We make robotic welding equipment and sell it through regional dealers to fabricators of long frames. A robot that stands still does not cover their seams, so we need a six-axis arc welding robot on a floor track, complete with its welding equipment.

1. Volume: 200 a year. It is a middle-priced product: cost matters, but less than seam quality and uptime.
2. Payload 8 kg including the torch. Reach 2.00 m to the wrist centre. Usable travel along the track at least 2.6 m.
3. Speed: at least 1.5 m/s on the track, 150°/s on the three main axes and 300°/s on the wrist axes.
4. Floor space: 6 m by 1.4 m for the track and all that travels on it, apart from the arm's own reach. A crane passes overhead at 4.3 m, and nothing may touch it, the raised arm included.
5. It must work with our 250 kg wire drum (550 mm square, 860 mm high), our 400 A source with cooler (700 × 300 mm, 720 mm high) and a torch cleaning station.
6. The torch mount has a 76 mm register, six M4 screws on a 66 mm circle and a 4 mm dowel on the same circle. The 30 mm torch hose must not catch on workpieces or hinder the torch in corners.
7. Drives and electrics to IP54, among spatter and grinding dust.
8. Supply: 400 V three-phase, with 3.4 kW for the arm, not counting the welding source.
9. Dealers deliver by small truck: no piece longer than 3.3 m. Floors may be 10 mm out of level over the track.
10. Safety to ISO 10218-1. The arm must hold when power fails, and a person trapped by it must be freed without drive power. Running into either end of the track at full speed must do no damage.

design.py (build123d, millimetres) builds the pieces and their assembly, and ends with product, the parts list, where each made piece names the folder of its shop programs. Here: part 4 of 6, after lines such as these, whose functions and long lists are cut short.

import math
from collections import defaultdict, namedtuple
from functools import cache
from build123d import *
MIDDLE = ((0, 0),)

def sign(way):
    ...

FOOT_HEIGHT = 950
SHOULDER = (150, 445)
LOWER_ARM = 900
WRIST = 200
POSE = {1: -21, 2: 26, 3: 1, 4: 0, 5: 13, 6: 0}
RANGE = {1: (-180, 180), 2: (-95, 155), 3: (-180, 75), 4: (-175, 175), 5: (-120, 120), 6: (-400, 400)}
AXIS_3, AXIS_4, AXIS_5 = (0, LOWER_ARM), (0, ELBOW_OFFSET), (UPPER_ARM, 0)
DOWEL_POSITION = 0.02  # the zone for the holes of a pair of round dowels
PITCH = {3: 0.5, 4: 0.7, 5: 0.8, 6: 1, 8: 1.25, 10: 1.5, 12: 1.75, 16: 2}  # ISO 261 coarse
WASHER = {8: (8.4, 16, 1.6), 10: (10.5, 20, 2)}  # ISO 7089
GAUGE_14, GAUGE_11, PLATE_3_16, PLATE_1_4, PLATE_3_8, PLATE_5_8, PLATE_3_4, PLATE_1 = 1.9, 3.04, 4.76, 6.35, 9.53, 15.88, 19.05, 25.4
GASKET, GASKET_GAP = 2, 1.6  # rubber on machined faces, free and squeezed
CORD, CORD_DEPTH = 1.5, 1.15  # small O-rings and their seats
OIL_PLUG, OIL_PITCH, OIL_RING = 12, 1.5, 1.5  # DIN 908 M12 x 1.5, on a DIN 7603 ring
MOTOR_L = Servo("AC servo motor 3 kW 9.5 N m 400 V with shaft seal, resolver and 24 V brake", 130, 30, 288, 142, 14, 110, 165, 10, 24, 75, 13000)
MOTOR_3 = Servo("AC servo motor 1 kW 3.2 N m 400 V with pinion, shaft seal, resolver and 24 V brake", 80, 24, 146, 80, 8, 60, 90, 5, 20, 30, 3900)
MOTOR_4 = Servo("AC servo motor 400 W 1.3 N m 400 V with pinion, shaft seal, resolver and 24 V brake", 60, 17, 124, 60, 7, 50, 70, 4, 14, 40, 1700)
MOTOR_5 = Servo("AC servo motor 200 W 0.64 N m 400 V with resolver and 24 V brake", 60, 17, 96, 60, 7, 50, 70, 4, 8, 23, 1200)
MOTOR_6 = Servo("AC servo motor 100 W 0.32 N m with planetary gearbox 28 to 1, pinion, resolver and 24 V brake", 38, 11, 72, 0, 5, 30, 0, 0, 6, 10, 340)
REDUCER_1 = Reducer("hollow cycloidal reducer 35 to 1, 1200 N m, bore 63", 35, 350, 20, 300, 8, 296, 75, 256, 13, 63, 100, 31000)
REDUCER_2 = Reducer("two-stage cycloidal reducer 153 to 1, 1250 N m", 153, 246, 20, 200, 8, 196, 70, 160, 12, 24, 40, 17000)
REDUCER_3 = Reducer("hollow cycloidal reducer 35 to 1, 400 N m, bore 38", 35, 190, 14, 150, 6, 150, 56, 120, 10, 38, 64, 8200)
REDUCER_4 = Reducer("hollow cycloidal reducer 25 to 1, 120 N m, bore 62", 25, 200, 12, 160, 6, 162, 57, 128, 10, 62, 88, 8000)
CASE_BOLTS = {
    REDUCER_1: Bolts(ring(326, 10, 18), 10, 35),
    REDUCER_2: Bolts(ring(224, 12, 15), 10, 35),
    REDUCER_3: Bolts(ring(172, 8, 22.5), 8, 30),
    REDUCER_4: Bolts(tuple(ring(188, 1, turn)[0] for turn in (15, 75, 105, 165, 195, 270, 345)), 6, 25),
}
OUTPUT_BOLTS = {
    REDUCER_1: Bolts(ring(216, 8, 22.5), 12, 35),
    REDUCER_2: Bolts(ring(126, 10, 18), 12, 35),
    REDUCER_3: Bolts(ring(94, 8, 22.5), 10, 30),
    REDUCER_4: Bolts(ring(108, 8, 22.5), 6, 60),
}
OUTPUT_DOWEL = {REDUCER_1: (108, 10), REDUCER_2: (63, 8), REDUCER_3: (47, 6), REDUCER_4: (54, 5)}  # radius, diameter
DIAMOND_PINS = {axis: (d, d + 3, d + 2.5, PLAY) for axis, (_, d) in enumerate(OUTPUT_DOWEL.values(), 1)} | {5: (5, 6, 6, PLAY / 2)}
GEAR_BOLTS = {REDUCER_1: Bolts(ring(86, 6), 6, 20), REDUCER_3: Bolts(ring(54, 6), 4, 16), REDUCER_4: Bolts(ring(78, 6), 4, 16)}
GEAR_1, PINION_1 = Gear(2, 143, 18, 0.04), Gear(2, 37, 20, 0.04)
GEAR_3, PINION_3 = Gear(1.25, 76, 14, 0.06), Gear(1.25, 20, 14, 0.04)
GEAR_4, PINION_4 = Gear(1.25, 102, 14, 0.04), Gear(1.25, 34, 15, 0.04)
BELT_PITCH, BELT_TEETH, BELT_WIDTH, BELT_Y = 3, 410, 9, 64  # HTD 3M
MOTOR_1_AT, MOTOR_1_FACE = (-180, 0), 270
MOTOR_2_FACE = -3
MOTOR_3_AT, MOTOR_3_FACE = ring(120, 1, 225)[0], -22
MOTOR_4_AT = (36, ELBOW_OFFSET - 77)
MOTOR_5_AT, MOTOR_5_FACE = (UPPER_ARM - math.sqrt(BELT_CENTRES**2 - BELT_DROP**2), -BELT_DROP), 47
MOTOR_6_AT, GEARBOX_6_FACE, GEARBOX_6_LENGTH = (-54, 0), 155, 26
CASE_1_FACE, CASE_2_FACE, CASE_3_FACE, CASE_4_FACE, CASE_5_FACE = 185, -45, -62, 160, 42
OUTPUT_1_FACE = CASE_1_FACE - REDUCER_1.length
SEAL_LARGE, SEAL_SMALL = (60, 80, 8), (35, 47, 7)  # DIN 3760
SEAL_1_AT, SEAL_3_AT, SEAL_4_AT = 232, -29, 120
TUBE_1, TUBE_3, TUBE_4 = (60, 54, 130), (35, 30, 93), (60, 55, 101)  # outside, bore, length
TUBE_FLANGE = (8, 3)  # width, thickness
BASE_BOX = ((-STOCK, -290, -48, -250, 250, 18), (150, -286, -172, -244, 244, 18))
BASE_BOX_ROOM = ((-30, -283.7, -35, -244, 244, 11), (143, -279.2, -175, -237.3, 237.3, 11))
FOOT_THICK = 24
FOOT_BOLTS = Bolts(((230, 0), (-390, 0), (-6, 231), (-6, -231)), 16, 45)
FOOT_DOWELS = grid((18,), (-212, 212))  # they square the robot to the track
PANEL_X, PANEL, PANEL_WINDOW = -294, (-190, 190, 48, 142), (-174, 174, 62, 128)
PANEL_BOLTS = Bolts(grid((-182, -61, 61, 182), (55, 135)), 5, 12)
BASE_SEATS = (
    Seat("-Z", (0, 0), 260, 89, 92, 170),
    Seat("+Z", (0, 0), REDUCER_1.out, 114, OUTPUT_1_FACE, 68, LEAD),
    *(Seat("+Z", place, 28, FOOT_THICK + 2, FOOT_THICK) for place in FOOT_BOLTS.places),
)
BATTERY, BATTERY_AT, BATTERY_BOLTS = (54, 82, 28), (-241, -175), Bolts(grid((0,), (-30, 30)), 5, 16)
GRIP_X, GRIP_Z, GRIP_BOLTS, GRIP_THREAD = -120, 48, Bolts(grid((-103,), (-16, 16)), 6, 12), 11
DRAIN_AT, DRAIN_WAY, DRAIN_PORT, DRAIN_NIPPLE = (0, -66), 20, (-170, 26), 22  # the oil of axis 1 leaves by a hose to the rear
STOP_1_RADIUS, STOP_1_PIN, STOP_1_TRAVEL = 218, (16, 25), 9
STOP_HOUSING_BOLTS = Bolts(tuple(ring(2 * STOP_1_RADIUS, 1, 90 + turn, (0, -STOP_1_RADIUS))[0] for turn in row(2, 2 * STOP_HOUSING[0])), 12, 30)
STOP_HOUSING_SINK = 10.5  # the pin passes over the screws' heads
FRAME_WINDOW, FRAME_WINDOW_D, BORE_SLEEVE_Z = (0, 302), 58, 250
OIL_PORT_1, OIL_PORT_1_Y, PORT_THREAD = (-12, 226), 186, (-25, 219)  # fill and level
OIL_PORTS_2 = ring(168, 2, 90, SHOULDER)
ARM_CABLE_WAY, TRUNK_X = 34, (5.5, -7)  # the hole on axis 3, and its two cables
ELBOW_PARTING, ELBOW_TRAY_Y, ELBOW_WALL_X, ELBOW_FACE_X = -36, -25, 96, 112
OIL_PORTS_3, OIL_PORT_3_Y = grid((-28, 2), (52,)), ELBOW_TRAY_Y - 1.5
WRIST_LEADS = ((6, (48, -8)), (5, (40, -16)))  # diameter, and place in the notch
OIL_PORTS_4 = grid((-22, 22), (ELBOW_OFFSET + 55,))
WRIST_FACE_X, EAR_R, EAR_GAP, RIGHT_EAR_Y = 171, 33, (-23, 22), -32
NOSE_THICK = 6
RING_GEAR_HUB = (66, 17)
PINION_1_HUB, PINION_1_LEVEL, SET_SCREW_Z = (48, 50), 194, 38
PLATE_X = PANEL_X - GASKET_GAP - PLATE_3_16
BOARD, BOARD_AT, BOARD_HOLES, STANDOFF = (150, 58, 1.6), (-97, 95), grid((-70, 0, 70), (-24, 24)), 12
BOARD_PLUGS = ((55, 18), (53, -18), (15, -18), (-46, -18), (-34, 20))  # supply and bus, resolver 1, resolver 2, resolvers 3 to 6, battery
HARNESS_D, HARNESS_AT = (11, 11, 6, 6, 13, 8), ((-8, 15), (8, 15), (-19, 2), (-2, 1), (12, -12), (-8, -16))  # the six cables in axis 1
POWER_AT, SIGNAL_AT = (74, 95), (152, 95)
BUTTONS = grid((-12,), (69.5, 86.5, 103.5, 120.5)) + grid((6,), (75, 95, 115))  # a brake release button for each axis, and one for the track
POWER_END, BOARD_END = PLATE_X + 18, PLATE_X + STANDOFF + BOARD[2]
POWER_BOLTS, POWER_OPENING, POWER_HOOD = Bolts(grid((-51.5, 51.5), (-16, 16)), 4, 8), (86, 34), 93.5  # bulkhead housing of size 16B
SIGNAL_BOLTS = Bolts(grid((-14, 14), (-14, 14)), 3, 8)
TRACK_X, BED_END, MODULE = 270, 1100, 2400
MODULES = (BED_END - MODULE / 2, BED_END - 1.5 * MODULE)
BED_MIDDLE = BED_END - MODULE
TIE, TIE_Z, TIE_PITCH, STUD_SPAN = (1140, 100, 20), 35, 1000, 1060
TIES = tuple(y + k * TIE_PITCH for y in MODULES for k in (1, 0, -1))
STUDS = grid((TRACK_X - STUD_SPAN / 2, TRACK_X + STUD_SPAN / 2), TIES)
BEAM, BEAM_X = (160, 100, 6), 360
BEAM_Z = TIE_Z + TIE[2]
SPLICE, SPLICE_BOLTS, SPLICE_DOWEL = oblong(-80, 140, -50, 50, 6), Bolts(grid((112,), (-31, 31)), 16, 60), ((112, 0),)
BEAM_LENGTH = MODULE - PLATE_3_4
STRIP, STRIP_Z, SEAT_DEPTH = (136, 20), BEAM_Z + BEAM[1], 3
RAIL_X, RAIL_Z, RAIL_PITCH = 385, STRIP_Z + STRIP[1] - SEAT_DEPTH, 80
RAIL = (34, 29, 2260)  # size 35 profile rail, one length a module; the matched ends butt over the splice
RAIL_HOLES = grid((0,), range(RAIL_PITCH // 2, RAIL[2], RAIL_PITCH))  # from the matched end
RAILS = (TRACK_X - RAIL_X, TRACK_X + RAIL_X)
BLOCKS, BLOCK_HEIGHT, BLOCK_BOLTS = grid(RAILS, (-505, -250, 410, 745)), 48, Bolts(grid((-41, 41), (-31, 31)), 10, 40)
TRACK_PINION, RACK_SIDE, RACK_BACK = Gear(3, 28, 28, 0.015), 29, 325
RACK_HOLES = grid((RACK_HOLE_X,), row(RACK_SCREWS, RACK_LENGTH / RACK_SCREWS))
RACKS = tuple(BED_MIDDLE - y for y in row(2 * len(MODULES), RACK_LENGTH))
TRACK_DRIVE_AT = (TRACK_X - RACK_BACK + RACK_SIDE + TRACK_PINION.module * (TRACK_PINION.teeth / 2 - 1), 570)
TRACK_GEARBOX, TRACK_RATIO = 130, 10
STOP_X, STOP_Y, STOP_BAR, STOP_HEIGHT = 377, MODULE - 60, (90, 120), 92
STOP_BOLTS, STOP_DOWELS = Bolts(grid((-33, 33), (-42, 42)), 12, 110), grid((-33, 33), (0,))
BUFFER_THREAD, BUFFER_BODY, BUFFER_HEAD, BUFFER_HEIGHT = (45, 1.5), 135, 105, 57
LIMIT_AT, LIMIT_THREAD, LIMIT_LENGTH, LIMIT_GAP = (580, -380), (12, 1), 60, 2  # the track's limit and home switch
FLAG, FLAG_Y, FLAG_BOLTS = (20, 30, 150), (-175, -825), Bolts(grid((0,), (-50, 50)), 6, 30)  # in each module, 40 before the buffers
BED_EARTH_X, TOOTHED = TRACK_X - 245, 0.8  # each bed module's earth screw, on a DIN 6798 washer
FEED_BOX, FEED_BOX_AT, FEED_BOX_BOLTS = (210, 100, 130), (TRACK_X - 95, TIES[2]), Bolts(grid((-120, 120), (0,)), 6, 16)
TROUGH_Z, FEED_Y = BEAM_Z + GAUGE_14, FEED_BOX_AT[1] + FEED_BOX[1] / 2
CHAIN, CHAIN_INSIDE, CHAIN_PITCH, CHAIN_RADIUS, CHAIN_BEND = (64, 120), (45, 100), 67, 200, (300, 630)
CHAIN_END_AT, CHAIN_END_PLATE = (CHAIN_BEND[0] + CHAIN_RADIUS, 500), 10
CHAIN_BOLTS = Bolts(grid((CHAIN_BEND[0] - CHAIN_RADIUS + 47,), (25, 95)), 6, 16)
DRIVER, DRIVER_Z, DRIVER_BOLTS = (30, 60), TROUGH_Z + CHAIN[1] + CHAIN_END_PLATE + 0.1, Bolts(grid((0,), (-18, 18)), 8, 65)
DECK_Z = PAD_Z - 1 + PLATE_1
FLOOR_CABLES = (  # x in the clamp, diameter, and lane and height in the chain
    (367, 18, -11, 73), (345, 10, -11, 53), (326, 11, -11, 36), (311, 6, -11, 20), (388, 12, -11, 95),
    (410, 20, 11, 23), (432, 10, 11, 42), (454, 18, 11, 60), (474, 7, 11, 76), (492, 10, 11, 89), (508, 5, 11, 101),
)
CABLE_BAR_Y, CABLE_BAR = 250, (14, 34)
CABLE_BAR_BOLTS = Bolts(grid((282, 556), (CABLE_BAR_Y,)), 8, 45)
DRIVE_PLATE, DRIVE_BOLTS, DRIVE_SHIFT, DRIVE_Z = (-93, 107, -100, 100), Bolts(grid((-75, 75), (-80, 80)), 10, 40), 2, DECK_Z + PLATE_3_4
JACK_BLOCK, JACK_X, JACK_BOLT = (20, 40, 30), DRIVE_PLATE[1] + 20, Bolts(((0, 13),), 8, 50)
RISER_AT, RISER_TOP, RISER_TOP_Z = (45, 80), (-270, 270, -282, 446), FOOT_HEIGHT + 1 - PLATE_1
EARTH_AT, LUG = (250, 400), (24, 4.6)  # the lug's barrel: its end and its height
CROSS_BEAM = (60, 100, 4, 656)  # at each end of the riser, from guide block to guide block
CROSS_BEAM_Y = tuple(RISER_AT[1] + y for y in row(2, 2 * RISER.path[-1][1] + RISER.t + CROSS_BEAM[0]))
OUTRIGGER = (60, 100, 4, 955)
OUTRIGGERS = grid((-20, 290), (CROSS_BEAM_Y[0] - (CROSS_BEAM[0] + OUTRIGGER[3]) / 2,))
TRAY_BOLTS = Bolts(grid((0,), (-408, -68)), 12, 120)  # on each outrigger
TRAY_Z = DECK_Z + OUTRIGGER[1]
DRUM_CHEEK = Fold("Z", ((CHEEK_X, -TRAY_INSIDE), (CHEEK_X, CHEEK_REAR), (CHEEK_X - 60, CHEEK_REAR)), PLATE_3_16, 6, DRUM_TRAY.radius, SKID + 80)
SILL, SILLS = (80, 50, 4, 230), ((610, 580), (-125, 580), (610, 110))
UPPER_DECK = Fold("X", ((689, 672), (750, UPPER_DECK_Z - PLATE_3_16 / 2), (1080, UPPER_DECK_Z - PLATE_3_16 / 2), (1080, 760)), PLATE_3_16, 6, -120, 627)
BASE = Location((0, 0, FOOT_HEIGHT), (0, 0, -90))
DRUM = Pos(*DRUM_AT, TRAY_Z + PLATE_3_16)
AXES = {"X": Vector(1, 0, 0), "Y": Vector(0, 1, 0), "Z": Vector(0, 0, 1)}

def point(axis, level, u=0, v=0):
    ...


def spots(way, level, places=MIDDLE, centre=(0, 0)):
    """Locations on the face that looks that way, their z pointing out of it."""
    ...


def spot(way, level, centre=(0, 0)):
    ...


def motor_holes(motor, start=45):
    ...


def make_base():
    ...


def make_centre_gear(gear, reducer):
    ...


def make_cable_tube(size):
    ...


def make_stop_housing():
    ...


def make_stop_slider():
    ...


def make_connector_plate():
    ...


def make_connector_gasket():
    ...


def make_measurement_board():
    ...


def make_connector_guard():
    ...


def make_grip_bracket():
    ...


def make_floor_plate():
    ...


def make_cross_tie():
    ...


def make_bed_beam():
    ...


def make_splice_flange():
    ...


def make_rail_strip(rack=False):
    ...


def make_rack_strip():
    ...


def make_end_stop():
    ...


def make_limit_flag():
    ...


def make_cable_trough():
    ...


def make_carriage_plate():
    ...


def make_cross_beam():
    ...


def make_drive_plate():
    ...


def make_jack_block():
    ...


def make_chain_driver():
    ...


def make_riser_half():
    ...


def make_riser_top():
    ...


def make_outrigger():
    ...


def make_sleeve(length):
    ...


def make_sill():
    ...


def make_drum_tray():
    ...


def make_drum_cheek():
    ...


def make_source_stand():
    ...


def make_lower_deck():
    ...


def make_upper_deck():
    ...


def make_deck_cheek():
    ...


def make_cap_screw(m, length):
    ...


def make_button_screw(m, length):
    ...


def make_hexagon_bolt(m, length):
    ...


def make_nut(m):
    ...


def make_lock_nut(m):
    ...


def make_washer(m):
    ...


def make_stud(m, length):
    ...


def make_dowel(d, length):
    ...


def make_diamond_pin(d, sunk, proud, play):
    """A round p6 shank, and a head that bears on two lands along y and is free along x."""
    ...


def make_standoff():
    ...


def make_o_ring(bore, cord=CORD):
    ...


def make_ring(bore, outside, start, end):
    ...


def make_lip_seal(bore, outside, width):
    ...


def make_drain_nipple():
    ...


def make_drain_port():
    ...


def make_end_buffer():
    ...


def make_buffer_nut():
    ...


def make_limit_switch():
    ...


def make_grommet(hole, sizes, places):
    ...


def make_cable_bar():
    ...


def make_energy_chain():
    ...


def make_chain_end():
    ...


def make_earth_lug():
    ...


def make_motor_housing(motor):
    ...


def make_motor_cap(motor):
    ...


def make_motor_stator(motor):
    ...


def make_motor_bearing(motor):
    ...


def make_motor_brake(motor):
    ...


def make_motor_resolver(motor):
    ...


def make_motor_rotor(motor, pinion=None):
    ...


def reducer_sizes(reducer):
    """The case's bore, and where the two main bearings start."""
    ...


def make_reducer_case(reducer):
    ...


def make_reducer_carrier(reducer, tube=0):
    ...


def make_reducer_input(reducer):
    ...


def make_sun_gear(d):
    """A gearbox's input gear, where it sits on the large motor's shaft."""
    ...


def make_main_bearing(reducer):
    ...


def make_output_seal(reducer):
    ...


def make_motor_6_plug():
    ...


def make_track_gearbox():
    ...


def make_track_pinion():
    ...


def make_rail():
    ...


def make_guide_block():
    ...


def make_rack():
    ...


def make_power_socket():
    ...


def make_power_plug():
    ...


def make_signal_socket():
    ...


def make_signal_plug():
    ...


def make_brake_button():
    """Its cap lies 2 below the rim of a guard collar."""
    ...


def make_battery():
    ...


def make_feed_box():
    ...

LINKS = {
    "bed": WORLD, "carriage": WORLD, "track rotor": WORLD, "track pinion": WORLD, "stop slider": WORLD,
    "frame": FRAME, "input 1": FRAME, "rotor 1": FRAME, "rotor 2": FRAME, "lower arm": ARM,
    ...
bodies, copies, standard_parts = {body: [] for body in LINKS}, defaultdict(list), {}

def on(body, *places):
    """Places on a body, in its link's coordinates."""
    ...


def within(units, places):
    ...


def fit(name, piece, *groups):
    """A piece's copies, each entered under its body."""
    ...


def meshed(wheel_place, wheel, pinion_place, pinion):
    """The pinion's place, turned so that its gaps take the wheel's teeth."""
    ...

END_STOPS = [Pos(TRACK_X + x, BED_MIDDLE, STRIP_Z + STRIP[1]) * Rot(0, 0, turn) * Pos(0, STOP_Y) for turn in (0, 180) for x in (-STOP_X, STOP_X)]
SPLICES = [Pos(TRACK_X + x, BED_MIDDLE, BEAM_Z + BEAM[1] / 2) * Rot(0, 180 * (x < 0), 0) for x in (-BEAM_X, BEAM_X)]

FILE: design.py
RAIL_PLACES = on("bed", *(Pos(x, BED_MIDDLE, RAIL_Z) * Rot(0, 0, turn) for turn in (0, 180) for x in RAILS))
RACK_PLACES = on("bed", *(Pos(TRACK_X - RACK_BACK, y, RAIL_Z) for y in RACKS))
FLAGS = on("bed", *(Pos(LIMIT_AT[0], middle + y, STRIP_Z + STRIP[1]) for middle, y in zip(MODULES, FLAG_Y)))
JACK = on("carriage", Pos(*TRACK_DRIVE_AT, DECK_Z) * Pos(JACK_X, 0))
TRACK_DRIVE = Pos(*TRACK_DRIVE_AT, DRIVE_Z)
RACK_PHASE = 360 / TRACK_PINION.teeth * ((TRACK_DRIVE_AT[1] - BED_MIDDLE) / (math.pi * TRACK_PINION.module) % 1)
TRACK_MOTOR_PLACE = TRACK_DRIVE * spot("-Z", TRACK_GEARBOX)
MOTOR_1_PLACE = spot("-Z", MOTOR_1_FACE, MOTOR_1_AT) * Rot(0, 0, -90)
MOTOR_2_PLACE = spot("-Y", MOTOR_2_FACE, SHOULDER) * Rot(0, 0, 180)
MOTOR_3_PLACE = spot("-Y", MOTOR_3_FACE, MOTOR_3_AT) * Rot(0, 0, 45)
MOTOR_4_PLACE = spot("+X", ELBOW_FACE_X, MOTOR_4_AT)
MOTOR_5_PLACE = spot("+Y", MOTOR_5_FACE, MOTOR_5_AT) * Rot(0, 0, -90)
GEARBOX_6_PLACE = spot("+X", GEARBOX_6_FACE, MOTOR_6_AT)
MOTOR_6_PLACE = GEARBOX_6_PLACE * Pos(0, 0, -GEARBOX_6_LENGTH)
GEAR_1_PLACE = spot("+Z", CASE_1_FACE + REDUCER_1.sunk + 2)
GEAR_3_PLACE = spot("+Y", CASE_3_FACE + REDUCER_3.sunk + 2)
GEAR_4_PLACE = spot("-X", CASE_4_FACE - REDUCER_4.sunk - 2, AXIS_4)
PINION_1_PLACE = meshed(GEAR_1_PLACE, GEAR_1, spot("+Z", PINION_1_LEVEL, MOTOR_1_AT), PINION_1)
BOARD_PLACE = BASE * spot("+X", PLATE_X + STANDOFF, BOARD_AT)
STOP_1_PLACE = BASE * Pos(-STOP_1_RADIUS, 0, BASE_BOX[1][0]) * Rot(0, 0, 90)
BATTERY_PLACE = BASE * Pos(*BATTERY_AT, BASE_BOX_ROOM[1][0])
BEARING_6_X = WRIST_FACE_X + NOSE_THICK
RING_GEAR_X = BEARING_6_X - RING_GEAR_HUB[1] - WRIST
MOTORS = {
    MOTOR_L: on("frame", MOTOR_1_PLACE, MOTOR_2_PLACE) + on("carriage", TRACK_MOTOR_PLACE),
    MOTOR_3: on("elbow", MOTOR_3_PLACE),
    MOTOR_4: on("elbow", MOTOR_4_PLACE),
    MOTOR_5: on("upper arm", MOTOR_5_PLACE),
    MOTOR_6: on("wrist", MOTOR_6_PLACE),
}
CASES = {
    REDUCER_1: on("frame", spot("-Z", CASE_1_FACE)),
    REDUCER_2: on("frame", spot("-Y", CASE_2_FACE, SHOULDER)),
    REDUCER_3: on("elbow", spot("-Y", CASE_3_FACE)),
    REDUCER_4: on("elbow", spot("+X", CASE_4_FACE, AXIS_4)),
}
CARRIERS = {
    REDUCER_1: on("carriage", BASE * spot("-Z", CASE_1_FACE)),
    REDUCER_2: on("lower arm", spot("-Y", CASE_2_FACE)),
    REDUCER_3: on("lower arm", spot("-Y", CASE_3_FACE, AXIS_3)),
    REDUCER_4: on("upper arm", spot("+X", CASE_4_FACE)),
}
OIL_PORTS = on("frame", spot("+Y", OIL_PORT_1_Y, OIL_PORT_1), *spots("+Y", MOTOR_2_FACE, OIL_PORTS_2)) + on("elbow", *spots("+Y", OIL_PORT_3_Y, OIL_PORTS_3), *spots("-X", ELBOW_FACE_X, OIL_PORTS_4))
BED_EARTHS = on("bed", *(Pos(BED_EARTH_X, y, TROUGH_Z + TOOTHED) * Rot(0, 0, 180 * (y > BED_MIDDLE)) for y in TIES[2:4]))
EARTHS = on("carriage", Pos(*EARTH_AT, FOOT_HEIGHT)) + BED_EARTHS
SUN_GEARS = on("track rotor", TRACK_MOTOR_PLACE) + on("rotor 2", MOTOR_2_PLACE)
PULLEYS = on("rotor 5", MOTOR_5_PLACE * Pos(0, 0, BELT_Y - MOTOR_5_FACE)) + on("input 5", spot("+Y", BELT_Y, AXIS_5))


def motor_bearings(motor):
    return within(MOTORS[motor], [Pos(0, 0, -share * motor.length) for share in (0.02, 0.58)])


def output_dowel(reducer):
    radius, d = OUTPUT_DOWEL[reducer]
    return within(CARRIERS[reducer], [spot("-Z", reducer.length + d + 3, (radius, 0))])


# ================================================================ words of the product
WHITE, DARK, BLUE, BLACK, RED = "#e3e0d4 paint", "#35363d paint", "#12269a paint", "#1b1b20 paint", "#d0142a plastic"
RUBBER, GREY, POWER_LEAD, SIGNAL_LEAD, BLUE_HOSE = "black rubber", "grey plastic", "#26262b plastic", "#30343a plastic", "#1c3f9a plastic"
EARTH_LEAD = "#9fb52a plastic"
STEEL, ALLOY, GEAR_STEEL = "mild steel S235", "aluminium A356", "case-hardening steel 16MnCr5"


def made(material, finish, *names, **more):
    return {name: {"folder": name.lower().replace(" ", "_"), "material": material, "finish": finish, **more} for name in names}


def bought(name, material, finish, grams, *thread_lists, **more):
    listed = [thread for group in thread_lists for thread in group]
    return {"bought": name, "material": material, "finish": finish, "grams": round(grams, 1), **({"threads": listed} if listed else {}), **more}


def threads(way, level, places, m, depth, male=False, pitch=None):
    return [{"male": male, "d": m, "pitch": pitch or PITCH[m], "from": place.position, "to": (place * Pos(0, 0, -depth)).position} for place in spots(way, level, places)]


def stud(m, length, pitch=None):
    return threads("+Z", 0, MIDDLE, m, length, True, pitch)


MOTOR_PARTS = {  # material, finish, share of the mass
    "housing": ("aluminium", WHITE, 0.2), "cap": ("aluminium", WHITE, 0.04), "stator": ("electrical steel", "copper", 0.41), "rotor": ("steel", "bright steel", 0.2),
    "bearing": ("bearing steel", "ground steel", 0.005), "brake": ("steel", "blackened steel", 0.12), "resolver": ("electrical steel", "brass", 0.02),
}


def motor_pieces(label, motor):
    centre = {"rotor": threads("+Z", motor.reach, MIDDLE, 8, 19)} if motor == MOTOR_L else {}
    return {f"{label} {part}": bought(motor.name, material, finish, share * motor.grams, centre.get(part, [])) for part, (material, finish, share) in MOTOR_PARTS.items()}


def motor_copies(label, number=1):
    return [f"{label} {part}-{n}" for part in MOTOR_PARTS for n in ((2 * number - 1, 2 * number) if part == "bearing" else (number,))]


def reducer_pieces(axis, reducer):
    out, gear = OUTPUT_BOLTS[reducer], GEAR_BOLTS.get(reducer)
    share = 0.07 if gear else 0.025
    drain = threads("+Z", reducer.length, ((DRAIN_AT[0], -DRAIN_AT[1]),), OIL_PLUG, 12, pitch=OIL_PITCH) if reducer == REDUCER_1 else []
    return {
        f"Reducer {axis} case": bought(reducer.name, "alloy steel", WHITE, 0.36 * reducer.grams),
        f"Reducer {axis} carrier": bought(reducer.name, "alloy steel", "grey steel", (0.56 - share) * reducer.grams, threads("+Z", reducer.length, out.places, out.m, 20) if axis < 4 else [], drain),
        f"Reducer {axis} input": bought(reducer.name, "alloy steel", "bright steel", share * reducer.grams, threads("-Z", -reducer.sunk - 2, gear.places, gear.m, 12) if gear else []),
        f"Reducer {axis} bearing": bought(reducer.name, "bearing steel", "ground steel", 0.038 * reducer.grams),
        f"Reducer {axis} seal": bought(reducer.name, "rubber FKM", "black rubber", 0.004 * reducer.grams),
    }


def diamond_pin(d, sunk, proud, play):
    grams = 0.00785 * make_diamond_pin(d, sunk, proud, play).volume
    return bought(f"straight diamond locating pin {d} p6 x {sunk + proud:g}, head {d - play:g}", "hardened steel", "ground steel", grams)


def reducer_copies(axis):
    return [f"Reducer {axis} {part}" for part in ("case", "carrier", "input", "bearing", "seal") if (axis, part) != (2, "input")]


def at(link, *position):
    return (link * Pos(*position)).position


def toward(link, way):
    return at(link, AXES[way[1]] * sign(way)) - link.position


def named(*names):
    return [copy for name in names for copy in copies.get(name, [name])]


def of_module(number, name):
    """The copies that one bed module carries."""
    count = len(copies[name]) // len(MODULES)
    return copies[name][(number - 1) * count:number * count]


def put(link, way, travel, *names):
    return {"put": named(*names), "from": toward(link, way), "travel": travel}


def each(link, way, travel, *names):
    return [put(link, way, travel, name) for name in names]


def led(link, names, *moves):
    return {"put": named(*names), "path": [toward(link, way) * travel for way, travel in moves]}


def group(name, first, steps, link, way, travel):
    """Built aside, then put in as one."""
    return [{"group": name, "steps": [{"put": named(*first)}, *steps]}, put(link, way, travel, f"@{name}")]


def gear_steps(axis, link, way):
    return each(link, way, 140, f"O-ring {axis}", f"Centre gear {axis}", f"Gear screw {axis}")


def output_steps(axis, link, way):
    return each(link, way, 150, f"Tube O-ring {axis}", f"Cable tube {axis}")


def plug_steps(link, way, travel, *numbers):
    return [put(link, way, travel, *(f"{name}-{number}" for number in numbers)) for name in ("Oil plug ring", "Oil plug")]


def joined(how, one, *others):
    return [[copy, named(one)[0], how] for copy in named(*others)]


def dowel_pair(way, level, places):
    """Two H7 holes, reamed in one set-up to a close position; they and their face are the datums."""
    mouths = spots(way, level, places)
    holes = [at(mouth, 0, 0, -2) for mouth in mouths]
    return {"datums": [at(mouths[0], 5, 0, 0), *holes], "features": [{"at": hole, "size": "H7", "position": DOWEL_POSITION} for hole in holes]}


def axis_joint(number, parent, child, way):
    low, high = RANGE[number]
    return {"name": f"axis {number}", "type": "hinge", "on": parent, "moves": child, "at": LINKS[child].position, "axis": toward(LINKS[child], way), "range": [low - POSE[number], high - POSE[number]]}


def shaft_joint(body, parent, way, level, centre=(0, 0)):
    return {"name": body, "type": "hinge", "on": parent, "moves": body, "at": at(LINKS[body], point(way[1], level, *centre)), "axis": toward(LINKS[body], way)}


def couple(follows, drive, ratio, follower, driver, **more):
    return {"follows": follows, "drive": drive, "ratio": ratio, "between": named(follower, driver), **more}


def pose(track, *angles):
    return {"track": track, **{f"axis {number}": angle - POSE[number] for number, angle in enumerate(angles, 1)}}


def via(body, *corners, link=None):
    return [(body, at(link or LINKS[body], corner)) for corner in corners]


def plug(motor, number=0, aside=0, lead=30, radial=False):
    """The last stretch of a motor's lead, into its plug."""
    body, place = MOTORS[motor][number]
    end = Vector(0.62 * motor.side, 0, -0.9 * motor.length) if radial else Vector(0.57 * motor.side, aside, -0.83 * motor.length)
    return via(body, end + AXES["X" if radial else "Z"] * lead, end, link=place)


def floor_cable(number, finish, high, *stretches):
    """From the feed box through the energy chain, and up through the carriage's clamp."""
    (x, d, lane, height), (u, v) = FLOOR_CABLES[number], CHAIN_BEND
    r, low = CHAIN_RADIUS + lane, TROUGH_Z + height
    rise = [(x, CABLE_BAR_Y, z) for z in (low, DECK_Z + CABLE_BAR[0], DECK_Z + CABLE_BAR[1], high)]
    return cable(d, finish, via("bed", (u - r, FEED_Y, low)), via("carriage", (u - r, v + r, low), (u + r, v + r, low), (u + r, CHAIN_END_AT[1] - 70, low), *rise), *stretches)


def bed_earth(y, aside):
    """From the feed box's earth terminal to a bed module's lug."""
    x, way, high, low = FEED_BOX_AT[0] + aside, math.copysign(1, BED_MIDDLE - y), BEAM_Z + 35, TROUGH_Z + TOOTHED + LUG[1]
    return cable(8, EARTH_LEAD, via("bed", (x, FEED_Y - FEED_BOX[1], high), (x, y + way * 140, high), (BED_EARTH_X, y + way * 140, low), (BED_EARTH_X, y + way * LUG[0], low)))


def on_board(number):
    return BOARD_END, BOARD_AT[0] + BOARD_PLUGS[number][0], BOARD_AT[1] + BOARD_PLUGS[number][1]


def on_socket(aside):
    return POWER_END, POWER_AT[0] + aside, POWER_AT[1] - 7


def up_axis_1(start, number, high, out):
    """From the connector plate through the grip, then loose round a bend, up axis 1 and out of the frame's window: 600 or more take the twist."""
    (_, y, z), (u, v) = start, HARNESS_AT[number]
    gripped = [(x, v, GRIP_Z - u) for x in (GRIP_X - 48, GRIP_X - 6, GRIP_X + 12, u)]
    base = via("carriage", start, (-228, y, z), *gripped, (u, v, OUTPUT_1_FACE), (u, v, 130), link=BASE)
    return base + via("frame", (u, v, BORE_SLEEVE_Z + 8), (u, v, high), (u, *out))


def to_elbow(start, number, z):
    """Through axis 1, the hub of axis 2, the lower arm and axis 3 to the harness block."""
    aside = TRUNK_X[number - 4]
    frame = up_axis_1(start, number, 300, (-292 + 2 * aside, 285))
    arm = via("lower arm", (aside, -292 + 2 * aside, 0), (aside, -236, 0), (aside, -204, 0), (aside, -162, 0), (aside, -172, LOWER_ARM), (aside, -132, LOWER_ARM), (aside, -110, LOWER_ARM))
    return frame + arm + via("elbow", (aside, 56 - 2 * aside, 0), (ELBOW_WALL_X - 34, 56 - 2 * aside, z))


def to_upper_arm(number):
    """From the harness block through the cover's grommet and axis 4, under the torch hose."""
    x, y = WRIST_LEADS[number][1]
    return via("elbow", (x + 30, 40, -28), (x, y, -20), (x, y, 115), (x, y, 134), (100, y + 12, 131)) + via("upper arm", (265, y + 12, -19))


def cable(d, finish, *stretches):
    """A cable along straight stretches, with the widest bend that fits at each corner."""
    route = [corner for stretch in stretches for corner in stretch]
    runs = [b - a for (_, a), (_, b) in zip(route, route[1:])]
    bends = [0, *(math.tan(math.radians(a.get_angle(b)) / 2) + 1e-3 for a, b in zip(runs, runs[1:])), 0]
    through = [[*route[0], runs[0].normalized()]]
    for k, (body, tip) in enumerate(route[1:], 1):
        sides = range(k - 1, min(k + 1, len(runs)))
        radius = min(runs[n].length / (bends[n] + bends[n + 1] + 1e-6) for n in sides)
        for n in sides:
            way = runs[n].normalized()
            place = tip + way * (radius * bends[k] * (1 if n == k else -1))
            if (place - through[-1][1]).length > 1:
                through.append([body, place, way])
    return {"d": d, "finish": finish, "through": through}


if __name__ == "__main__":
    assembly = Compound(children=[
        # track
        *fit("Floor plate", make_floor_plate(), on("bed", *(Pos(x, y) * Rot(0, 0, 180 * (x < TRACK_X)) for x, y in STUDS))),  # Floor plate
        *fit("Levelling stud", make_stud(16, 80), on("bed", *spots("+Z", 80, STUDS))),  # Levelling stud
        *fit("Levelling nut", make_nut(16), on("bed", *spots("-Z", TIE_Z, STUDS))),  # Levelling nut
        *fit("Lock nut", make_nut(16), on("bed", *spots("+Z", BEAM_Z, STUDS))),  # Lock nut
        *fit("Cross tie", make_cross_tie(), on("bed", *(Pos(TRACK_X, y, TIE_Z) for y in TIES))),  # Cross tie
        *fit("Bed beam", make_bed_beam(), on("bed", *(splice * Pos(0, side * (PLATE_3_4 + BEAM_LENGTH / 2)) for side in (1, -1) for splice in SPLICES))),  # Bed beam
        *fit("Splice flange", make_splice_flange(), on("bed", *(splice * Pos(0, side * PLATE_3_4 / 2) for side in (1, -1) for splice in SPLICES))),  # Splice flange
        *fit("Splice dowel", make_dowel(16, 32), within(on("bed", *SPLICES), spots("+Y", -16, SPLICE_DOWEL))),  # Splice dowel
        *fit("Splice bolt", make_hexagon_bolt(*SPLICE_BOLTS[1:]), within(on("bed", *SPLICES), spots("+Y", PLATE_3_4, SPLICE_BOLTS.places))),  # Splice bolt
        *fit("Splice nut", make_lock_nut(16), within(on("bed", *SPLICES), spots("-Y", -PLATE_3_4, SPLICE_BOLTS.places))),  # Splice nut
        *fit("Rack strip", make_rack_strip(), on("bed", *(Pos(TRACK_X - BEAM_X, y, STRIP_Z) for y in MODULES))),  # Rack strip
        *fit("Rail strip", make_rail_strip(), on("bed", *(Pos(TRACK_X + BEAM_X, y, STRIP_Z) for y in MODULES))),  # Rail strip
        *fit("Cable trough", make_cable_trough(), on("bed", *(Pos(TRACK_X, y, BEAM_Z) for y in MODULES))),  # Cable trough
        *fit("Rail", make_rail(), RAIL_PLACES),  # Rail
        *fit("Rail screw", make_cap_screw(8, 30), within(RAIL_PLACES, spots("+Z", RAIL[1] - 12, RAIL_HOLES))),  # Rail screw
        *fit("Rack", make_rack(), RACK_PLACES),  # Rack
        *fit("Rack screw", make_cap_screw(8, 30), within(RACK_PLACES, spots("+Z", RACK_SIDE - 12, RACK_HOLES))),  # Rack screw
        *fit("End stop", make_end_stop(), on("bed", *END_STOPS)),  # End stop
        *fit("End stop screw", make_cap_screw(*STOP_BOLTS[1:]), on("bed", *(stop * place for stop in END_STOPS for place in spots("+Z", STOP_HEIGHT, STOP_BOLTS.places)))),  # End stop screw
        *fit("End buffer", make_end_buffer(), on("bed", *(stop * spot("-Y", -STOP_BAR[1] / 2, (0, BUFFER_HEIGHT)) for stop in END_STOPS))),  # End buffer
        *fit("Buffer nut", make_buffer_nut(), on("bed", *(stop * spot("+Y", STOP_BAR[1] / 2, (0, BUFFER_HEIGHT)) for stop in END_STOPS))),  # Buffer nut
        *fit("End stop dowel", make_dowel(12, 24), within(on("bed", *END_STOPS), spots("+Z", -12, STOP_DOWELS))),  # End stop dowel
        *fit("Limit flag", make_limit_flag(), FLAGS),  # Limit flag
        *fit("Limit flag screw", make_cap_screw(*FLAG_BOLTS[1:]), within(FLAGS, spots("+Z", FLAG[1] - 12, FLAG_BOLTS.places))),  # Limit flag screw
        *fit("Feed box", make_feed_box(), on("bed", Pos(*FEED_BOX_AT, TROUGH_Z))),  # Feed box
        *fit("Feed box screw", make_cap_screw(*FEED_BOX_BOLTS[1:]), on("bed", *spots("+Z", TROUGH_Z + 3, FEED_BOX_BOLTS.places, FEED_BOX_AT))),  # Feed box screw
        *fit("Trough screw", make_cap_screw(*FEED_BOX_BOLTS[1:]), on("bed", *spots("+Z", TROUGH_Z, FEED_BOX_BOLTS.places, (FEED_BOX_AT[0], TIES[-1])))),  # Trough screw
        *fit("Energy chain", make_energy_chain(), on("bed", Pos(0, 0, TROUGH_Z))),  # Energy chain
        *fit("Chain screw", make_cap_screw(*CHAIN_BOLTS[1:]), on("bed", *spots("+Y", FEED_Y + 6, CHAIN_BOLTS.places, (0, TROUGH_Z)))),  # Chain screw
        # carriage
        *fit("Guide block", make_guide_block(), on("carriage", *spots("+Z", RAIL_Z, BLOCKS))),  # Guide block
        *fit("Carriage plate", make_carriage_plate(), on("carriage")),  # Carriage plate
        *fit("Block screw", make_cap_screw(*BLOCK_BOLTS[1:]), on("carriage", *(place for centre in BLOCKS for place in spots("+Z", DECK_Z, BLOCK_BOLTS.places, centre)))),  # Block screw
        *fit("Riser half", make_riser_half(), on("carriage", *(Pos(*RISER_AT, DECK_Z) * Rot(0, 0, turn) for turn in (0, 180)))),  # Riser half
        *fit("Riser top", make_riser_top(), on("carriage", Pos(0, 0, FOOT_HEIGHT))),  # Riser top
        *fit("Cross beam", make_cross_beam(), on("carriage", *(Pos(TRACK_X, y, DECK_Z + CROSS_BEAM[1] / 2) for y in CROSS_BEAM_Y))),  # Cross beam
        *fit("Outrigger", make_outrigger(), on("carriage", *spots("+Z", DECK_Z + OUTRIGGER[1] / 2, OUTRIGGERS))),  # Outrigger
        *fit("Outrigger sleeve", make_sleeve(OUTRIGGER[1]), on("carriage", *(place for centre in OUTRIGGERS for place in spots("+Z", DECK_Z, TRAY_BOLTS.places, centre)))),  # Outrigger sleeve
        *fit("Sill", make_sill(), on("carriage", *spots("+Z", DECK_Z + SILL[1] / 2, SILLS))),  # Sill
        *fit("Drum tray", make_drum_tray(), on("carriage")),  # Drum tray
        *fit("Drum cheek", make_drum_cheek(), on("carriage", DRUM, DRUM * Pos(0, 0, DRUM_CHEEK.start + DRUM_CHEEK.end) * Rot(0, 180, 0))),  # Drum cheek
        *fit("Source stand", make_source_stand(), on("carriage")),  # Source stand
        *fit("Lower deck", make_lower_deck(), on("carriage")),  # Lower deck
        *fit("Upper deck", make_upper_deck(), on("carriage")),  # Upper deck
        *fit("Tray bolt", make_hexagon_bolt(*TRAY_BOLTS[1:]), on("carriage", *(place for centre in OUTRIGGERS for place in spots("+Z", TRAY_Z + PLATE_3_16, TRAY_BOLTS.places, centre)))),  # Tray bolt
        *fit("Tray nut", make_lock_nut(12), on("carriage", *(place for centre in OUTRIGGERS for place in spots("-Z", DECK_Z, TRAY_BOLTS.places, centre)))),  # Tray nut
        *fit("Deck cheek", make_deck_cheek(), on("carriage", Pos(UPPER_DECK.end, 0), Pos(UPPER_DECK.start - PLATE_3_8, 0))),  # Deck cheek
        *fit("Cable clamp", make_cable_bar(), on("carriage", Pos(0, 0, DECK_Z))),  # Cable clamp
        *fit("Cable clamp screw", make_cap_screw(*CABLE_BAR_BOLTS[1:]), on("carriage", *spots("+Z", DECK_Z + CABLE_BAR[1], CABLE_BAR_BOLTS.places))),  # Cable clamp screw
        *fit("Chain end", make_chain_end(), on("carriage", Pos(*CHAIN_END_AT, DRIVER_Z))),  # Chain end
        *fit("Chain driver", make_chain_driver(), on("carriage", Pos(*CHAIN_END_AT, DRIVER_Z))),  # Chain driver
        *fit("Chain driver screw", make_cap_screw(*DRIVER_BOLTS[1:]), on("carriage", *spots("+Z", DECK_Z, DRIVER_BOLTS.places, CHAIN_END_AT))),  # Chain driver screw
        *fit("Limit switch", make_limit_switch(), on("carriage", Pos(*LIMIT_AT, DECK_Z))),  # Limit switch
        *fit("Earth washer", make_ring(8.4, 15, -TOOTHED, 0), BED_EARTHS),  # Earth washer
        *fit("Earth lug", make_earth_lug(), EARTHS),  # Earth lug

        *fit("Earth screw", make_cap_screw(8, 16), within(EARTHS, [Pos(0, 0, 2)])),  # Earth screw
        *fit("Drive plate", make_drive_plate(), on("carriage", Pos(*TRACK_DRIVE_AT, DECK_Z))),  # Drive plate
        *fit("Drive plate washer", make_washer(10), on("carriage", *spots("+Z", DRIVE_Z, DRIVE_BOLTS.places, TRACK_DRIVE_AT))),  # Drive plate washer
        *fit("Drive plate screw", make_cap_screw(*DRIVE_BOLTS[1:]), on("carriage", *spots("+Z", DRIVE_Z + WASHER[10][2], DRIVE_BOLTS.places, TRACK_DRIVE_AT))),  # Drive plate screw
        *fit("Jack block", make_jack_block(), JACK),  # Jack block
        *fit("Jack screw", make_hexagon_bolt(*JACK_BOLT[1:]), within(JACK, spots("+X", DRIVE_PLATE[1] + JACK_BOLT.length - JACK_X, JACK_BOLT.places))),  # Jack screw
        *fit("Jack nut", make_nut(8), within(JACK, spots("+X", JACK_BLOCK[0] / 2, JACK_BOLT.places))),  # Jack nut
        *fit("Track gearbox", make_track_gearbox(), on("carriage", TRACK_DRIVE)),  # Track gearbox
        *fit("Track sun", make_sun_gear(44), SUN_GEARS[:1]),  # Track sun
        *fit("Sun gear screw", make_cap_screw(8, 25), within(SUN_GEARS, [Pos(0, 0, MOTOR_L.reach + 10)])),  # Sun gear screw
        *fit("Track pinion", make_track_pinion(), on("track pinion", TRACK_DRIVE * Rot(0, 0, RACK_PHASE))),  # Track pinion
        *fit("Track gearbox screw", make_cap_screw(10, 30), on("carriage", *spots("+Z", DRIVE_Z + 12, motor_holes(MOTOR_L, 0), TRACK_DRIVE_AT))),  # Track gearbox screw
        # motors: the large one serves axis 1, axis 2 and the track
        *fit("Large motor housing", make_motor_housing(MOTOR_L), MOTORS[MOTOR_L]),  # Large motor housing
        *fit("Large motor cap", make_motor_cap(MOTOR_L), MOTORS[MOTOR_L]),  # Large motor cap
        *fit("Large motor stator", make_motor_stator(MOTOR_L), MOTORS[MOTOR_L]),  # Large motor stator
        *fit("Large motor brake", make_motor_brake(MOTOR_L), MOTORS[MOTOR_L]),  # Large motor brake
        *fit("Large motor resolver", make_motor_resolver(MOTOR_L), MOTORS[MOTOR_L]),  # Large motor resolver
        *fit("Large motor bearing", make_motor_bearing(MOTOR_L), motor_bearings(MOTOR_L)),  # Large motor bearing
        *fit("Large motor rotor", make_motor_rotor(MOTOR_L), on("rotor 1", PINION_1_PLACE * Pos(0, 0, MOTOR_1_FACE - PINION_1_LEVEL) * Rot(180, 0, 0)), on("rotor 2", MOTOR_2_PLACE), on("track rotor", TRACK_MOTOR_PLACE)),  # Large motor rotor
        *fit("Large motor O-ring", make_o_ring(MOTOR_L.pilot + 1), within(MOTORS[MOTOR_L][:2], [Pos(0, 0, CORD_DEPTH / 2)])),  # Large motor O-ring
        *fit("Large motor screw", make_cap_screw(MOTOR_L.screw, 30), within(MOTORS[MOTOR_L], spots("-Z", -MOTOR_L.lip, motor_holes(MOTOR_L)))),  # Large motor screw
        *fit("Motor 3 housing", make_motor_housing(MOTOR_3), MOTORS[MOTOR_3]),  # Motor 3 housing
        *fit("Motor 3 cap", make_motor_cap(MOTOR_3), MOTORS[MOTOR_3]),  # Motor 3 cap
        *fit("Motor 3 stator", make_motor_stator(MOTOR_3), MOTORS[MOTOR_3]),  # Motor 3 stator
        *fit("Motor 3 brake", make_motor_brake(MOTOR_3), MOTORS[MOTOR_3]),  # Motor 3 brake
        *fit("Motor 3 resolver", make_motor_resolver(MOTOR_3), MOTORS[MOTOR_3]),  # Motor 3 resolver
        *fit("Motor 3 bearing", make_motor_bearing(MOTOR_3), motor_bearings(MOTOR_3)),  # Motor 3 bearing
        *fit("Motor 3 rotor", make_motor_rotor(MOTOR_3, PINION_3), on("rotor 3", meshed(GEAR_3_PLACE, GEAR_3, MOTOR_3_PLACE, PINION_3))),  # Motor 3 rotor
        *fit("Motor 3 O-ring", make_o_ring(MOTOR_3.pilot + 1), within(MOTORS[MOTOR_3], [Pos(0, 0, CORD_DEPTH / 2)])),  # Motor 3 O-ring
        *fit("Motor 3 screw", make_cap_screw(MOTOR_3.screw, 16), within(MOTORS[MOTOR_3], spots("-Z", -MOTOR_3.lip, motor_holes(MOTOR_3)))),  # Motor 3 screw
        *fit("Motor 4 housing", make_motor_housing(MOTOR_4), MOTORS[MOTOR_4]),  # Motor 4 housing
        *fit("Motor 4 cap", make_motor_cap(MOTOR_4), MOTORS[MOTOR_4]),  # Motor 4 cap
        *fit("Motor 4 stator", make_motor_stator(MOTOR_4), MOTORS[MOTOR_4]),  # Motor 4 stator
        *fit("Motor 4 brake", make_motor_brake(MOTOR_4), MOTORS[MOTOR_4]),  # Motor 4 brake
        *fit("Motor 4 resolver", make_motor_resolver(MOTOR_4), MOTORS[MOTOR_4]),  # Motor 4 resolver
        *fit("Motor 4 bearing", make_motor_bearing(MOTOR_4), motor_bearings(MOTOR_4)),  # Motor 4 bearing
        *fit("Motor 4 rotor", make_motor_rotor(MOTOR_4, PINION_4), on("rotor 4", meshed(GEAR_4_PLACE, GEAR_4, MOTOR_4_PLACE, PINION_4))),  # Motor 4 rotor
        *fit("Motor 4 O-ring", make_o_ring(MOTOR_4.pilot + 1), within(MOTORS[MOTOR_4], [Pos(0, 0, CORD_DEPTH / 2)])),  # Motor 4 O-ring
        *fit("Motor 4 screw", make_cap_screw(MOTOR_4.screw, 16), within(MOTORS[MOTOR_4], spots("-Z", -MOTOR_4.lip, motor_holes(MOTOR_4)))),  # Motor 4 screw
        *fit("Motor 5 housing", make_motor_housing(MOTOR_5), MOTORS[MOTOR_5]),  # Motor 5 housing
        *fit("Motor 5 cap", make_motor_cap(MOTOR_5), MOTORS[MOTOR_5]),  # Motor 5 cap
        *fit("Motor 5 stator", make_motor_stator(MOTOR_5), MOTORS[MOTOR_5]),  # Motor 5 stator
        *fit("Motor 5 brake", make_motor_brake(MOTOR_5), MOTORS[MOTOR_5]),  # Motor 5 brake
        *fit("Motor 5 resolver", make_motor_resolver(MOTOR_5), MOTORS[MOTOR_5]),  # Motor 5 resolver
        *fit("Motor 5 bearing", make_motor_bearing(MOTOR_5), motor_bearings(MOTOR_5)),  # Motor 5 bearing
        *fit("Motor 5 rotor", make_motor_rotor(MOTOR_5), on("rotor 5", MOTOR_5_PLACE)),  # Motor 5 rotor
        *fit("Motor 5 screw", make_cap_screw(MOTOR_5.screw, 12), within(MOTORS[MOTOR_5], spots("-Z", -MOTOR_5.lip, motor_holes(MOTOR_5)))),  # Motor 5 screw
        *fit("Motor 6 housing", make_motor_housing(MOTOR_6), MOTORS[MOTOR_6]),  # Motor 6 housing
        *fit("Motor 6 cap", make_motor_cap(MOTOR_6), MOTORS[MOTOR_6]),  # Motor 6 cap
        *fit("Motor 6 stator", make_motor_stator(MOTOR_6), MOTORS[MOTOR_6]),  # Motor 6 stator
        *fit("Motor 6 brake", make_motor_brake(MOTOR_6), MOTORS[MOTOR_6]),  # Motor 6 brake
        *fit("Motor 6 resolver", make_motor_resolver(MOTOR_6), MOTORS[MOTOR_6]),  # Motor 6 resolver
        *fit("Motor 6 bearing", make_motor_bearing(MOTOR_6), motor_bearings(MOTOR_6)),  # Motor 6 bearing
        *fit("Motor 6 rotor", make_motor_rotor(MOTOR_6), on("rotor 6", MOTOR_6_PLACE)),  # Motor 6 rotor
        *fit("Motor 6 plug", make_motor_6_plug(), MOTORS[MOTOR_6]),  # Motor 6 plug
        # gearing of axis 1
        *fit("Reducer 1 case", make_reducer_case(REDUCER_1), CASES[REDUCER_1]),  # Reducer 1 case
        *fit("Reducer 1 carrier", make_reducer_carrier(REDUCER_1, TUBE_1[0]), CARRIERS[REDUCER_1]),  # Reducer 1 carrier
        *fit("Reducer 1 input", make_reducer_input(REDUCER_1), on("input 1", spot("-Z", CASE_1_FACE))),  # Reducer 1 input
        *fit("Reducer 1 bearing", make_main_bearing(REDUCER_1), within(CASES[REDUCER_1], [Pos(0, 0, z) for z in reducer_sizes(REDUCER_1)[1]])),  # Reducer 1 bearing
        *fit("Reducer 1 seal", make_output_seal(REDUCER_1), within(CASES[REDUCER_1], spots("-Z", REDUCER_1.length - 6))),  # Reducer 1 seal
        *fit("O-ring 1", make_o_ring(REDUCER_1.spigot + 4, 2), within(CASES[REDUCER_1], [Pos(0, 0, 0.8)])),  # O-ring 1
        *fit("Case screw 1", make_cap_screw(*CASE_BOLTS[REDUCER_1][1:]), within(CASES[REDUCER_1], spots("+Z", REDUCER_1.lip, CASE_BOLTS[REDUCER_1].places))),  # Case screw 1
        *fit("Output screw 1", make_cap_screw(*OUTPUT_BOLTS[REDUCER_1][1:]), within(CARRIERS[REDUCER_1], spots("+Z", REDUCER_1.length + 18, OUTPUT_BOLTS[REDUCER_1].places))),  # Output screw 1
        *fit("Output dowel 1", make_diamond_pin(*DIAMOND_PINS[1]), output_dowel(REDUCER_1)),  # Output dowel 1
        *fit("Centre gear 1", make_centre_gear(GEAR_1, REDUCER_1), on("input 1", GEAR_1_PLACE)),  # Centre gear 1
        *fit("Gear screw 1", make_cap_screw(*GEAR_BOLTS[REDUCER_1][1:]), on("input 1", *GEAR_1_PLACE * spots("+Z", GEAR_1.width - 7, GEAR_BOLTS[REDUCER_1].places))),  # Gear screw 1
        *fit("Cable tube 1", make_cable_tube(TUBE_1), within(CARRIERS[REDUCER_1], spots("-Z", REDUCER_1.length))),  # Cable tube 1
        *fit("Tube O-ring 1", make_o_ring(REDUCER_1.bore + 4), within(CARRIERS[REDUCER_1], [Pos(0, 0, REDUCER_1.length - TUBE_FLANGE[1] - CORD_DEPTH / 2)])),  # Tube O-ring 1
        *fit("Tube seal 1", make_lip_seal(*SEAL_LARGE), on("frame", spot("-Z", SEAL_1_AT))),  # Tube seal 1
        # gearing of axis 2
        *fit("Reducer 2 case", make_reducer_case(REDUCER_2), CASES[REDUCER_2]),  # Reducer 2 case
        *fit("Reducer 2 carrier", make_reducer_carrier(REDUCER_2), CARRIERS[REDUCER_2]),  # Reducer 2 carrier
        *fit("Reducer 2 input", make_sun_gear(REDUCER_2.sleeve), SUN_GEARS[1:]),  # Reducer 2 input
        *fit("Reducer 2 bearing", make_main_bearing(REDUCER_2), within(CASES[REDUCER_2], [Pos(0, 0, z) for z in reducer_sizes(REDUCER_2)[1]])),  # Reducer 2 bearing
        *fit("Reducer 2 seal", make_output_seal(REDUCER_2), within(CASES[REDUCER_2], spots("-Z", REDUCER_2.length - 6))),  # Reducer 2 seal
        *fit("O-ring 2", make_o_ring(REDUCER_2.spigot + 4, 2), within(CASES[REDUCER_2], [Pos(0, 0, 0.8)])),  # O-ring 2
        *fit("Case screw 2", make_cap_screw(*CASE_BOLTS[REDUCER_2][1:]), within(CASES[REDUCER_2], spots("+Z", REDUCER_2.lip, CASE_BOLTS[REDUCER_2].places))),  # Case screw 2
        *fit("Output screw 2", make_cap_screw(*OUTPUT_BOLTS[REDUCER_2][1:]), within(CARRIERS[REDUCER_2], spots("+Z", REDUCER_2.length + 18, OUTPUT_BOLTS[REDUCER_2].places))),  # Output screw 2
        *fit("Output dowel 2", make_diamond_pin(*DIAMOND_PINS[2]), output_dowel(REDUCER_2)),  # Output dowel 2
        # gearing of axis 3
        *fit("Reducer 3 case", make_reducer_case(REDUCER_3), CASES[REDUCER_3]),  # Reducer 3 case
        *fit("Reducer 3 carrier", make_reducer_carrier(REDUCER_3, TUBE_3[0]), CARRIERS[REDUCER_3]),  # Reducer 3 carrier
        *fit("Reducer 3 input", make_reducer_input(REDUCER_3), on("input 3", spot("-Y", CASE_3_FACE))),  # Reducer 3 input
        *fit("Reducer 3 bearing", make_main_bearing(REDUCER_3), within(CASES[REDUCER_3], [Pos(0, 0, z) for z in reducer_sizes(REDUCER_3)[1]])),  # Reducer 3 bearing
        *fit("Reducer 3 seal", make_output_seal(REDUCER_3), within(CASES[REDUCER_3], spots("-Z", REDUCER_3.length - 6))),  # Reducer 3 seal
        *fit("O-ring 3", make_o_ring(REDUCER_3.spigot + 4, 2), within(CASES[REDUCER_3], [Pos(0, 0, 0.8)])),  # O-ring 3
        *fit("Case screw 3", make_cap_screw(*CASE_BOLTS[REDUCER_3][1:]), within(CASES[REDUCER_3], spots("+Z", REDUCER_3.lip, CASE_BOLTS[REDUCER_3].places))),  # Case screw 3
        *fit("Output screw 3", make_cap_screw(*OUTPUT_BOLTS[REDUCER_3][1:]), within(CARRIERS[REDUCER_3], spots("+Z", REDUCER_3.length + 14, OUTPUT_BOLTS[REDUCER_3].places))),  # Output screw 3
        *fit("Output dowel 3", make_diamond_pin(*DIAMOND_PINS[3]), output_dowel(REDUCER_3)),  # Output dowel 3
        *fit("Centre gear 3", make_centre_gear(GEAR_3, REDUCER_3), on("input 3", GEAR_3_PLACE)),  # Centre gear 3
        *fit("Gear screw 3", make_cap_screw(*GEAR_BOLTS[REDUCER_3][1:]), on("input 3", *GEAR_3_PLACE * spots("+Z", GEAR_3.width - 5, GEAR_BOLTS[REDUCER_3].places))),  # Gear screw 3
        *fit("Cable tube 3", make_cable_tube(TUBE_3), within(CARRIERS[REDUCER_3], spots("-Z", REDUCER_3.length))),  # Cable tube 3
        *fit("Tube O-ring 3", make_o_ring(REDUCER_3.bore + 4), within(CARRIERS[REDUCER_3], [Pos(0, 0, REDUCER_3.length - TUBE_FLANGE[1] - CORD_DEPTH / 2)])),  # Tube O-ring 3
        *fit("Tube seal 3", make_lip_seal(*SEAL_SMALL), on("elbow", spot("-Y", SEAL_3_AT))),  # Tube seal 3
        # gearing of axis 4
        *fit("Reducer 4 case", make_reducer_case(REDUCER_4), CASES[REDUCER_4]),  # Reducer 4 case
        *fit("Reducer 4 carrier", make_reducer_carrier(REDUCER_4, TUBE_4[0]), CARRIERS[REDUCER_4]),  # Reducer 4 carrier
        *fit("Reducer 4 input", make_reducer_input(REDUCER_4), on("input 4", spot("+X", CASE_4_FACE, AXIS_4))),  # Reducer 4 input
        *fit("Reducer 4 bearing", make_main_bearing(REDUCER_4), within(CASES[REDUCER_4], [Pos(0, 0, z) for z in reducer_sizes(REDUCER_4)[1]])),  # Reducer 4 bearing
        *fit("Reducer 4 seal", make_output_seal(REDUCER_4), within(CASES[REDUCER_4], spots("-Z", REDUCER_4.length - 6))),  # Reducer 4 seal
        *fit("O-ring 4", make_o_ring(REDUCER_4.spigot + 4, 2), within(CASES[REDUCER_4], [Pos(0, 0, 0.8)])),  # O-ring 4
        *fit("Case screw 4", make_cap_screw(*CASE_BOLTS[REDUCER_4][1:]), within(CASES[REDUCER_4], spots("+Z", REDUCER_4.lip, CASE_BOLTS[REDUCER_4].places))),  # Case screw 4
        *fit("Output screw 4", make_cap_screw(*OUTPUT_BOLTS[REDUCER_4][1:]), within(CARRIERS[REDUCER_4], spots("-Z", 8, OUTPUT_BOLTS[REDUCER_4].places))),  # Output screw 4
        *fit("Output screw ring", make_ring(6.2, 10, 0, 1), within(CARRIERS[REDUCER_4], spots("-Z", 9, OUTPUT_BOLTS[REDUCER_4].places))),  # Output screw ring
        *fit("Output dowel 4", make_diamond_pin(*DIAMOND_PINS[4]), output_dowel(REDUCER_4)),  # Output dowel 4
        *fit("Centre gear 4", make_centre_gear(GEAR_4, REDUCER_4), on("input 4", GEAR_4_PLACE)),  # Centre gear 4
        *fit("Gear screw 4", make_cap_screw(*GEAR_BOLTS[REDUCER_4][1:]), on("input 4", *GEAR_4_PLACE * spots("+Z", GEAR_4.width - 5, GEAR_BOLTS[REDUCER_4].places))),  # Gear screw 4
        *fit("Cable tube 4", make_cable_tube(TUBE_4), within(CARRIERS[REDUCER_4], spots("-Z", REDUCER_4.length))),  # Cable tube 4
        *fit("Tube O-ring 4", make_o_ring(REDUCER_4.bore + 4), within(CARRIERS[REDUCER_4], [Pos(0, 0, REDUCER_4.length - TUBE_FLANGE[1] - CORD_DEPTH / 2)])),  # Tube O-ring 4
        *fit("Tube seal 4", make_lip_seal(*SEAL_LARGE), on("elbow", spot("+X", SEAL_4_AT, AXIS_4))),  # Tube seal 4
        # base
        *fit("Base", make_base(), on("carriage", BASE)),  # Base
        *fit("Harness grip", make_grommet(TUBE_1[1], HARNESS_D, [(y, -x) for x, y in HARNESS_AT]), on("carriage", BASE * spot("+X", GRIP_X - GAUGE_11 / 2, (0, GRIP_Z)))),  # Harness grip
        *fit("Grip bracket", make_grip_bracket(), on("carriage", BASE)),  # Grip bracket
        *fit("Grip bracket screw", make_cap_screw(*GRIP_BOLTS[1:]), on("carriage", *BASE * spots("-Z", BASE_SEATS[0].floor - GAUGE_11, GRIP_BOLTS.places))),  # Grip bracket screw
        *fit("Drain nipple", make_drain_nipple(), on("carriage", BASE * spot("-Z", OUTPUT_1_FACE, DRAIN_AT))),  # Drain nipple
        *fit("Drain port", make_drain_port(), on("carriage", BASE * spot("-X", PANEL_X, DRAIN_PORT))),  # Drain port
        *fit("Battery", make_battery(), on("carriage", BATTERY_PLACE)),  # Battery
        *fit("Battery screw", make_button_screw(*BATTERY_BOLTS[1:]), on("carriage", *BASE * spots("+Z", BASE_BOX[1][0], BATTERY_BOLTS.places, BATTERY_AT))),  # Battery screw
        *fit("Stop slider", make_stop_slider(), on("stop slider", STOP_1_PLACE)),  # Stop slider
        *fit("Stop housing", make_stop_housing(), on("carriage", STOP_1_PLACE)),  # Stop housing
        *fit("Stop housing screw", make_cap_screw(*STOP_HOUSING_BOLTS[1:]), on("carriage", *STOP_1_PLACE * spots("+Z", PLATE_5_8 - STOP_HOUSING_SINK, STOP_HOUSING_BOLTS.places))),  # Stop housing screw
        *fit("Stop housing nut", make_lock_nut(12), on("carriage", *STOP_1_PLACE * spots("-Z", BASE_BOX_ROOM[1][0] - BASE_BOX[1][0], STOP_HOUSING_BOLTS.places))),  # Stop housing nut
        *fit("Foot bolt", make_cap_screw(*FOOT_BOLTS[1:]), on("carriage", *BASE * spots("+Z", FOOT_THICK, FOOT_BOLTS.places))),  # Foot bolt
        *fit("Foot dowel", make_dowel(12, 24), on("carriage", *BASE * spots("+Z", -12, FOOT_DOWELS))),  # Foot dowel
        *fit("Connector gasket", make_connector_gasket(), on("carriage", BASE * Pos(PANEL_X - GASKET, 0))),  # Connector gasket
        *fit("Connector plate", make_connector_plate(), on("carriage", BASE * Pos(PLATE_X, 0))),  # Connector plate
        *fit("Connector plate screw", make_button_screw(*PANEL_BOLTS[1:]), on("carriage", *BASE * spots("-X", PLATE_X, PANEL_BOLTS.places))),  # Connector plate screw
        *fit("Standoff", make_standoff(), on("carriage", *BASE * spots("+X", PLATE_X, BOARD_HOLES, BOARD_AT))),  # Standoff
        *fit("Measurement board", make_measurement_board(), on("carriage", BOARD_PLACE)),  # Measurement board
        *fit("Board screw", make_button_screw(3, 6), on("carriage", *BOARD_PLACE * spots("+Z", BOARD[2], BOARD_HOLES))),  # Board screw
        *fit("Power socket", make_power_socket(), on("carriage", BASE * spot("-X", PLATE_X, POWER_AT))),  # Power socket
        *fit("Power plug", make_power_plug(), on("carriage", BASE * spot("-X", PLATE_X, POWER_AT))),  # Power plug
        *fit("Power socket screw", make_cap_screw(*POWER_BOLTS[1:]), on("carriage", *BASE * spots("-X", PLATE_X - 4, POWER_BOLTS.places, POWER_AT))),  # Power socket screw
        *fit("Signal socket", make_signal_socket(), on("carriage", BASE * spot("-X", PLATE_X, SIGNAL_AT))),  # Signal socket
        *fit("Signal plug", make_signal_plug(), on("carriage", BASE * spot("-X", PLATE_X, SIGNAL_AT))),  # Signal plug
        *fit("Signal socket screw", make_cap_screw(*SIGNAL_BOLTS[1:]), on("carriage", *BASE * spots("-X", PLATE_X - 3, SIGNAL_BOLTS.places, SIGNAL_AT))),  # Signal socket screw
        *fit("Brake button", make_brake_button(), on("carriage", *BASE * spots("-X", PLATE_X, BUTTONS))),  # Brake button
        *fit("Connector guard", make_connector_guard(), on("carriage", BASE)),  # Connector guard
